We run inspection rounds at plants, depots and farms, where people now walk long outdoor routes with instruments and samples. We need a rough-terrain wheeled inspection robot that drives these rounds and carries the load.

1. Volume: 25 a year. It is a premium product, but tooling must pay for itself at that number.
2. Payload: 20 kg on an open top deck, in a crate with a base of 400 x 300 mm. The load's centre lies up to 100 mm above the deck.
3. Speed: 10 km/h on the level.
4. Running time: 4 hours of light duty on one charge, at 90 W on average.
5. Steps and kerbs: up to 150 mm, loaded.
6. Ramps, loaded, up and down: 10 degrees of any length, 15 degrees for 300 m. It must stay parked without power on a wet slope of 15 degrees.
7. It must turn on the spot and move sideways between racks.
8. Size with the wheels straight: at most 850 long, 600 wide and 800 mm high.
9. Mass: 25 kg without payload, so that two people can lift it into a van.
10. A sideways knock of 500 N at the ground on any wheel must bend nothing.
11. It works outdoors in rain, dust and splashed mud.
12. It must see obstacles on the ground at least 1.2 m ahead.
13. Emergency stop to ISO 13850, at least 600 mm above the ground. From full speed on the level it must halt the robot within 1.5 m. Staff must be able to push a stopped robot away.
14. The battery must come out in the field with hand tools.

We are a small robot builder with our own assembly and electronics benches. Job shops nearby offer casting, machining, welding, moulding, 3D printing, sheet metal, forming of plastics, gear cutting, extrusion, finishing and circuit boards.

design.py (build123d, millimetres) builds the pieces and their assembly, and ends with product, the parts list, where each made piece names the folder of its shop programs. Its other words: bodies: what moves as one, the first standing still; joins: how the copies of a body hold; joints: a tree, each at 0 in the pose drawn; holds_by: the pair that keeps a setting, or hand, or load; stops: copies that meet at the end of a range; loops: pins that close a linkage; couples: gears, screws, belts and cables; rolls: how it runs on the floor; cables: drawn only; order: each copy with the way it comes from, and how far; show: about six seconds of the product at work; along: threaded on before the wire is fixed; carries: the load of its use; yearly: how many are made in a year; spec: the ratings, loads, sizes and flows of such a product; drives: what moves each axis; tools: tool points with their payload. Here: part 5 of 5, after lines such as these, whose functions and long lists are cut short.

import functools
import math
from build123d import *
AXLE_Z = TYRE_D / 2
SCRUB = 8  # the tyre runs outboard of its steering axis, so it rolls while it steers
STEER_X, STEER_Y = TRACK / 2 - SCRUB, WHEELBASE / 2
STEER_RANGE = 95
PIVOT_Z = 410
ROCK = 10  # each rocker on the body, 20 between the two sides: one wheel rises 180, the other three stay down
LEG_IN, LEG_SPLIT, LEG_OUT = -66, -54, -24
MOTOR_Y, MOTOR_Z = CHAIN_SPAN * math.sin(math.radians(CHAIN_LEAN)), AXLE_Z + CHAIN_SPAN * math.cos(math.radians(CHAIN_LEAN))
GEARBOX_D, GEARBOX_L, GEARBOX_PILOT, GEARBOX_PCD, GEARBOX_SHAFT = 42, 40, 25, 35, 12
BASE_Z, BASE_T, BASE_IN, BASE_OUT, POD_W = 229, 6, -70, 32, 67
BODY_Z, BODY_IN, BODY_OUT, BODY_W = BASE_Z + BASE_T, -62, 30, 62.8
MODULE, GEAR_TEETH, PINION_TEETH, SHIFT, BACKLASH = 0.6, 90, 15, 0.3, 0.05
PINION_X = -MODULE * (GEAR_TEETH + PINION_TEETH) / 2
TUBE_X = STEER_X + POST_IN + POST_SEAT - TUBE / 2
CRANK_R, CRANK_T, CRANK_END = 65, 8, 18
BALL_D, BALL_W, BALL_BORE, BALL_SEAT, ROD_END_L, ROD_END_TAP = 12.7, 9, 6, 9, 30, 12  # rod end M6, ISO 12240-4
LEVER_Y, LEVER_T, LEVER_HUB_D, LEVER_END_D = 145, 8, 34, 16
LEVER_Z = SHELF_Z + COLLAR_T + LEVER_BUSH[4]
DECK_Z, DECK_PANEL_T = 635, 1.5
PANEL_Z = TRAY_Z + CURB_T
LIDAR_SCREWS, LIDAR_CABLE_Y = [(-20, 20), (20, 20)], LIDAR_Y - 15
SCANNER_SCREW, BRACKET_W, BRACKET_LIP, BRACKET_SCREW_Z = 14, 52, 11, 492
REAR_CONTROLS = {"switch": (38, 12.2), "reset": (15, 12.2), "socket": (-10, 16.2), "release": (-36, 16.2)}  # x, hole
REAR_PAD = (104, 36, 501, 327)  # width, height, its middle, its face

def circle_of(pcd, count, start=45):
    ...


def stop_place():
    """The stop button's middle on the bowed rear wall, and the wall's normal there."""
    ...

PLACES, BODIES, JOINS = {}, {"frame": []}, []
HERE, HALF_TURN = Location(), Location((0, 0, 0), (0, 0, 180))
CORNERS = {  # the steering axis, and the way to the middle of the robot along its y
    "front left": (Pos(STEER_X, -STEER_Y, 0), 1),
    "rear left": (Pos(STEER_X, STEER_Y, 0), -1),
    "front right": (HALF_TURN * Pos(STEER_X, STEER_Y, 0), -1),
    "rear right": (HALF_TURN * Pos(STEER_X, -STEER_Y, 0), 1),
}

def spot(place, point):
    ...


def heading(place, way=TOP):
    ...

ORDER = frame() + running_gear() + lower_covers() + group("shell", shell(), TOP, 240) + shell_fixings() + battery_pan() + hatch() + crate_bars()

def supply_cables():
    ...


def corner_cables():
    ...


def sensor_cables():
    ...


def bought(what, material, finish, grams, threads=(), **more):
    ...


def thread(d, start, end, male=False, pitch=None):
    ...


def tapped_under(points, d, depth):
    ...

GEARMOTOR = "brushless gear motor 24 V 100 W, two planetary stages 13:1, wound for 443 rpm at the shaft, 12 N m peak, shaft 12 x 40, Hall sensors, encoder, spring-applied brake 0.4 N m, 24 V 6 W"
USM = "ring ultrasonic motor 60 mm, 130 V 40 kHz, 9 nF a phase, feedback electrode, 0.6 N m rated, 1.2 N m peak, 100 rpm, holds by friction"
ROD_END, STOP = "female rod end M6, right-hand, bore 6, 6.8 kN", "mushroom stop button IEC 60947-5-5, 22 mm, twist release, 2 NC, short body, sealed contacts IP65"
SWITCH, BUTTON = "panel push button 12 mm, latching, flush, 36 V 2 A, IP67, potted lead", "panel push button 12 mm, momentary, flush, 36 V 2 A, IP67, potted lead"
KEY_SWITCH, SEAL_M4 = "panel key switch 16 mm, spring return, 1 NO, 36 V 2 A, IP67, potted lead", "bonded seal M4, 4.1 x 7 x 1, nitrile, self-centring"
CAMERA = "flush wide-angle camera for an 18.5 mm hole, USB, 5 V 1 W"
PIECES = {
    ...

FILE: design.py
    "Edge guard": bought("self-adhesive rubber angle strip 16 x 8 x 2, 65 long", "rubber EPDM", "black rubber", 3.2),
    "Bonded seal ring": bought(SEAL_M4, "stainless steel", "blackened steel", 0.12),
    "Bonded seal lip": bought(SEAL_M4, "rubber NBR", "black rubber", 0.01),
    "Shaft seal": bought("rotary shaft seal 20 x 28 x 6, type A, nbr", "rubber NBR", "black rubber", 3, flexible=True),
    "Seal sleeve": bought("hardened and ground inner ring IR 15 x 20 x 13", "bearing steel", "steel", 14),
    "Lever bush": bought("flanged plain bush 16 x 18 x 17, flange 24, plastic", "filled pa6 with solid lubricant", "dark grey plastic", 1.6),
    "Pivot bush": bought("flanged plain bush 25 x 28 x 21.5, flange 35, plastic", "filled pa6 with solid lubricant", "dark grey plastic", 4.65),
    "Buffer": bought("polyurethane rubber buffer 20 x 25, 90 Shore A, with one stud M6 x 12", "rubber", "black rubber", 15, [thread(6, (0, 0, 0), (0, 0, 12), True)]),
    "Rod end": bought(ROD_END, "zinc steel", "zinc steel", 19.6, [thread(6, (0, 0, -ROD_END_L), (0, 0, ROD_END_TAP - ROD_END_L))]),
    "Rod end ball": bought(ROD_END, "bearing steel", "chrome", 5.4),
    "Tyre": bought("hollow-core rubber tyre 200 x 52, block tread, 60 kg", "rubber", "#3a3a38 rubber", 420),
    "Chain": bought("roller chain 05B-1, simplex, 40 pitches, with connecting link, 4.4 kN", "steel", "steel", 58),
    "Chain roller": bought("plain bush 20 x 25 x 20, plastic", "filled pa6 with solid lubricant", "dark grey plastic", 4),
    "Axle sprocket": bought("sprocket 05B-1, 19 teeth, hardened, hub 23 long, bore 15 with keyway", "steel C45", "blackened steel", 72),
    "Motor sprocket": bought("sprocket 05B-1, 12 teeth, hardened, hub 23 long, bore 12 with keyway", "steel C45", "blackened steel", 41),
    "Wheel motor": bought(GEARMOTOR, "steel", "black paint", 710, [thread(4, (x, y, 0), (x, y, -8)) for x, y in circle_of(GEARBOX_PCD, 4)]),
    "Wheel motor shaft": bought(GEARMOTOR, "steel", "steel", 55),
    "Steering motor": bought(USM, "aluminium", "aluminium", 224),
    "Steering motor shaft": bought(USM, "stainless steel", "steel", 6),
    "Battery": bought("lithium-ion pack 7S 25.2 V 15 Ah, 60 A, sealed IP65, with protection board, thermistor and fused charging port", "ABS", "black plastic", 2100),
    "Battery pad": bought("self-adhesive foam pad 150 x 50 x 3", "foam", "black", 2),
    "Wheel driver": bought("brushless servo driver 12 to 36 V, 10 A, 30 A peak, CAN, safe torque off input, terminals through to the brake", "aluminium", "black paint", 80),
    "Computer": bought("fanless navigation computer 12 V 20 W, with modem and satellite receiver", "aluminium", "black paint", 420),
    "Contactor": bought("DC contactor 60 A, coil 24 V 2 W", "PA6", "black plastic", 85),
    "Main fuse": bought("bolt-down fuse 50 A 32 V in its holder", "PA6", "black plastic", 25),
    "Brake resistor": bought("thick-film braking resistor 3.3 ohm 600 W, 0.12 K/W to its base, SOT-227", "PPS-GF40", "black plastic", 30),
    "Thermostat": bought("sealed half-inch snap disc thermostat with a potted two-core lead, fixed bracket, opens at 100 C, 30 V 5 A", "phenolic", "black plastic", 7),
    "Antenna": bought("self-adhesive antenna for satellite receiver and modem", "ABS", "black plastic", 6),
    "Top lidar": bought("scanning lidar 270 degrees, 10 m, 12 V 3.6 W, Ethernet", "PC", "black plastic", 130, tapped_under(LIDAR_SCREWS, 3, 6)),
    "Front lidar": bought("scanning lidar 190 degrees, 5 m, 12 V 3 W, Ethernet", "PC", "black plastic", 110, [thread(3, (s * SCANNER_SCREW, 0, 0), (s * SCANNER_SCREW, 0, -6)) for s in (-1, 1)]),
    "Front camera": bought(CAMERA, "ABS", "#3c3c3c plastic", 12),
    "Side camera": bought(CAMERA, "ABS", "#c8c8c6 plastic", 12),
    "Stop button": bought(STOP, "PA6", "yellow plastic", 14, [thread(22, (0, 0, -13), (0, 0, -0.5), True, 1.5)]),
    "Stop button head": bought(STOP, "PA6", "red plastic", 9),
    "Stop button nut": bought(STOP, "PA6", "grey plastic", 4, [thread(22, (0, 0, 0), (0, 0, 6), pitch=1.5)]),
    "Stop contacts": bought(STOP, "PA6", "grey plastic", 28),
    "Main switch": bought(SWITCH, "stainless steel", "steel", 7, [thread(12, (0, 0, -14), (0, 0, 0), True, 1)]),
    "Switch button": bought(SWITCH, "stainless steel", "steel", 1),
    "Push button": bought(BUTTON, "stainless steel", "steel", 7, [thread(12, (0, 0, -14), (0, 0, 0), True, 1)]),
    "Push button cap": bought(BUTTON, "stainless steel", "steel", 1),
    "Key switch": bought(KEY_SWITCH, "zinc", "nickel", 16, [thread(16, (0, 0, -14), (0, 0, 0), True, 1)]),
    "Key switch barrel": bought(KEY_SWITCH, "zinc", "nickel", 6),
    "Switch nut": bought("hex lock nut M12x1, 15 across flats, 2.5 high", "brass", "nickel", 1.6, [thread(12, (0, 0, 0), (0, 0, 2.5), pitch=1)]),
    "Charging socket": bought("panel socket 16 mm, 3 poles, 7 A, female contacts, IP67, potted lead", "zinc", "nickel", 12, [thread(16, (0, 0, -12), (0, 0, 0), True, 1)]),
    "Socket nut": bought("hex lock nut M16x1, 19 across flats, 2.5 high", "brass", "nickel", 2.2, [thread(16, (0, 0, 0), (0, 0, 2.5), pitch=1)]),
}


def axes():
    """Joints, couples and drives of the four corners.

    A brake holds 82 N at its tyre. With the uphill pair at the end of its grip, the four hold 190 N on a wet slope of 20 degrees, which pulls
    the loaded robot with 165 N; they stop it from full speed on 15 degrees within 3 m, and are too weak to tip it.
    """
    joints, couples, drives = [], [], []
    for k, (corner, (at, hand)) in enumerate(CORNERS.items(), 1):
        rocker, leg, wheel, gearmotor, pinion, steering = f"{corner.split()[1]} rocker", *(f"{corner} {word}" for word in ("leg", "wheel", "gearmotor", "pinion", "steering"))
        joints += [
            {"name": steering, "type": "hinge", "on": rocker, "moves": leg, "at": spot(at, (0, 0, BASE_Z)), "axis": [0, 0, 1], "range": [-STEER_RANGE, STEER_RANGE]},
            {"name": pinion, "type": "hinge", "on": rocker, "moves": pinion, "at": spot(at, (PINION_X, 0, BODY_Z)), "axis": [0, 0, 1]},
            {"name": wheel, "type": "hinge", "on": leg, "moves": wheel, "at": spot(at, (SCRUB, 0, AXLE_Z)), "axis": [1, 0, 0]},
            {"name": gearmotor, "type": "hinge", "on": leg, "moves": gearmotor, "at": spot(at, (LEG_IN, hand * MOTOR_Y, MOTOR_Z)), "axis": [1, 0, 0]},
        ]
        couples += [
            {"follows": pinion, "drive": steering, "ratio": -GEAR_TEETH / PINION_TEETH, "between": [f"Pinion-{k}", f"Steering gear-{k}"]},
            {"follows": gearmotor, "drive": wheel, "between": [f"Motor sprocket-{k}", f"Axle sprocket-{k}"], "belt": f"Chain-{k}"},
        ]
        drives += [
            {"joint": steering, "by": [f"Steering motor-{k}", f"Steering motor shaft-{k}"], "rated": 3.4, "peak": 6.8, "speed": 90},  # without current the motor holds by friction
            {"joint": wheel, "by": [f"Wheel motor-{k}", f"Wheel motor shaft-{k}"], "rated": 3, "peak": 18, "speed": 1680, "brake": True},
        ]
    return joints, couples, drives


def steer(front_left, rear_left, front_right, rear_right):
    return {f"{corner} steering": angle for corner, angle in zip(CORNERS, (front_left, rear_left, front_right, rear_right))}


CORNER_JOINTS, COUPLES, DRIVES = axes()
SPOT_TURN = round(math.degrees(math.atan2(STEER_Y, STEER_X)))
BALL_Z = PIVOT_Z + CRANK_R

product = {
    "name": "Rough-terrain inspection rover",
    "yearly": 25,
    "pieces": PIECES,
    "bodies": BODIES,
    "joins": JOINS,
    "joints": [
        # The ground sets the rockers; through rods and lever the right one follows the left, the other way round.
        {"name": "left rocker", "type": "hinge", "on": "frame", "moves": "left rocker", "at": [TUBE_X, 0, PIVOT_Z], "axis": [1, 0, 0], "range": [-ROCK, ROCK], "holds_by": "load"},
        {"name": "right rocker", "type": "hinge", "on": "frame", "moves": "right rocker", "at": [-TUBE_X, 0, PIVOT_Z], "axis": [1, 0, 0]},
        {"name": "lever", "type": "hinge", "on": "frame", "moves": "lever", "at": [0, LEVER_Y, LEVER_Z], "axis": [0, 0, 1]},
        *({"name": f"{side} rod", "type": "ball", "on": f"{side} rocker", "moves": f"{side} rod", "at": [s * TUBE_X, 0, BALL_Z], "axis": [0, 1, 0]} for side, s in (("left", 1), ("right", -1))),
        *CORNER_JOINTS,
        {"name": "stop button", "type": "slide", "on": "frame", "moves": "stop button", "at": spot(HERE, stop_place()[0]), "axis": heading(HERE, -stop_place()[1]), "range": [0, 5]},
        *({"name": body, "type": "slide", "on": "frame", "moves": body, "at": [-REAR_CONTROLS[name][0], REAR_PAD[3], REAR_PAD[2]], "axis": [0, -1, 0], "range": [0, 2]} for name, body in (("switch", "main switch"), ("reset", "reset button"))),
        {"name": "release key", "type": "hinge", "on": "frame", "moves": "release key", "at": [-REAR_CONTROLS["release"][0], REAR_PAD[3], REAR_PAD[2]], "axis": [0, -1, 0], "range": [0, 45]},
    ],
    "loops": [{"between": [f"{side} rod", "lever"], "type": "ball", "at": [s * TUBE_X, LEVER_Y, BALL_Z], "axis": [0, 0, 1]} for side, s in (("left", 1), ("right", -1))],
    "stops": [{"joint": "left rocker", "at": ROCK, "between": ["Rocker tube-1", "Buffer-1"]}, {"joint": "left rocker", "at": -ROCK, "between": ["Rocker tube-1", "Buffer-4"]}],
    "couples": COUPLES,
    "drives": DRIVES,
    "rolls": {"along": [0, -1, 0], "wheels": [[f"{corner} wheel", f"Tyre-{k}"] for k, corner in enumerate(CORNERS, 1)]},
    # With 20 kg, its centre 100 over the deck at most, it takes steps to 150 one wheel at a time, at a creep: the body turned 30 degrees to the edge,
    #   the wheels steered square to it. So a step of 60 needs a grip of 0.5, and one of 150 needs 0.7. Head-on the rockers can't help,
    #   and the rear tyres' grip ends at 40 on dry concrete and at 30 on wet.
    "tools": [{"on": "Deck panel-1", "at": [0, 0, PANEL_Z + DECK_PANEL_T], "payload_kg": 20}],
    "carries": [{"on": ["Deck panel-1"], "newtons": 200}],
    # Pack 25.2 V (29.4 full), 60 A -> 50 A fuse -> power board. From there:
    # - contactor -> drives' rail: 15 A fuse to each wheel driver (motor, Hall sensors, encoder and brake in one cable), 7.5 A fuse to the four steering
    #   boards (ultrasonic motor on 130 V, with its feedback; angle board on 3.3 V). Over 31.5 V a chopper puts the brake resistor on the rail,
    #   through a 15 A fuse.
    # - 5 A fuse, on the board -> main switch -> 24 V (stop circuit, brakes), 12 V 3 A (computer, with cameras and antenna; lidars; lamps) and 5 V 1 A
    #   (control board, transceivers).
    # The stop button's first contact, the resistor's thermostat and the watchdog each drop a relay that only the reset button pulls in again;
    #   it feeds the precharge and the contactor's coil.
    # The button's second contact and the relay's second lie in the line to the drivers' safe torque off and to the brakes, which so close at any speed.
    # For pushing, the brakes are open while the release key is held turned. It is fed through the main switch and the stop button, so either overrides it.
    # The controller reads both contacts, the rail, the key and the brakes' line; it doesn't drive if one of the last two is live unasked.
    # It caps the speed at 10 km/h, at 2 km/h sideways, and at 3 km/h on a descent: from where the front lidar loses the ground ahead,
    #   then by its board's tilt sensor, until all wheels are off the ramp.
    # CAN joins the control board to the eight drivers; the computer has a serial line to it, and Ethernet to the lidars.
    "cables": supply_cables() + corner_cables() + sensor_cables(),
    "order": ORDER,
    "show": [
        {"light": True, "seconds": 0.4},
        {"move": {"roll": 400}, "seconds": 1.5},
        {"move": steer(-SPOT_TURN, SPOT_TURN, SPOT_TURN, -SPOT_TURN), "seconds": 0.8},  # all four axles point to the middle
        {"move": steer(-90, 90, 90, -90), "seconds": 0.8},  # sideways
        {"move": steer(0, 0, 0, 0), "seconds": 1},
        {"move": {"roll": 0}, "seconds": 1.5},
    ],
    "spec": {
        "grams": 25000,
        "volts": 25.2,
        "watts": 90,  # mean, in light duty
        "run_hours": 4,
        "loads": [{"joint": "front left wheel", "newton_metres": 18}, {"joint": "front left steering", "newton_metres": 6.8}],
    },
}
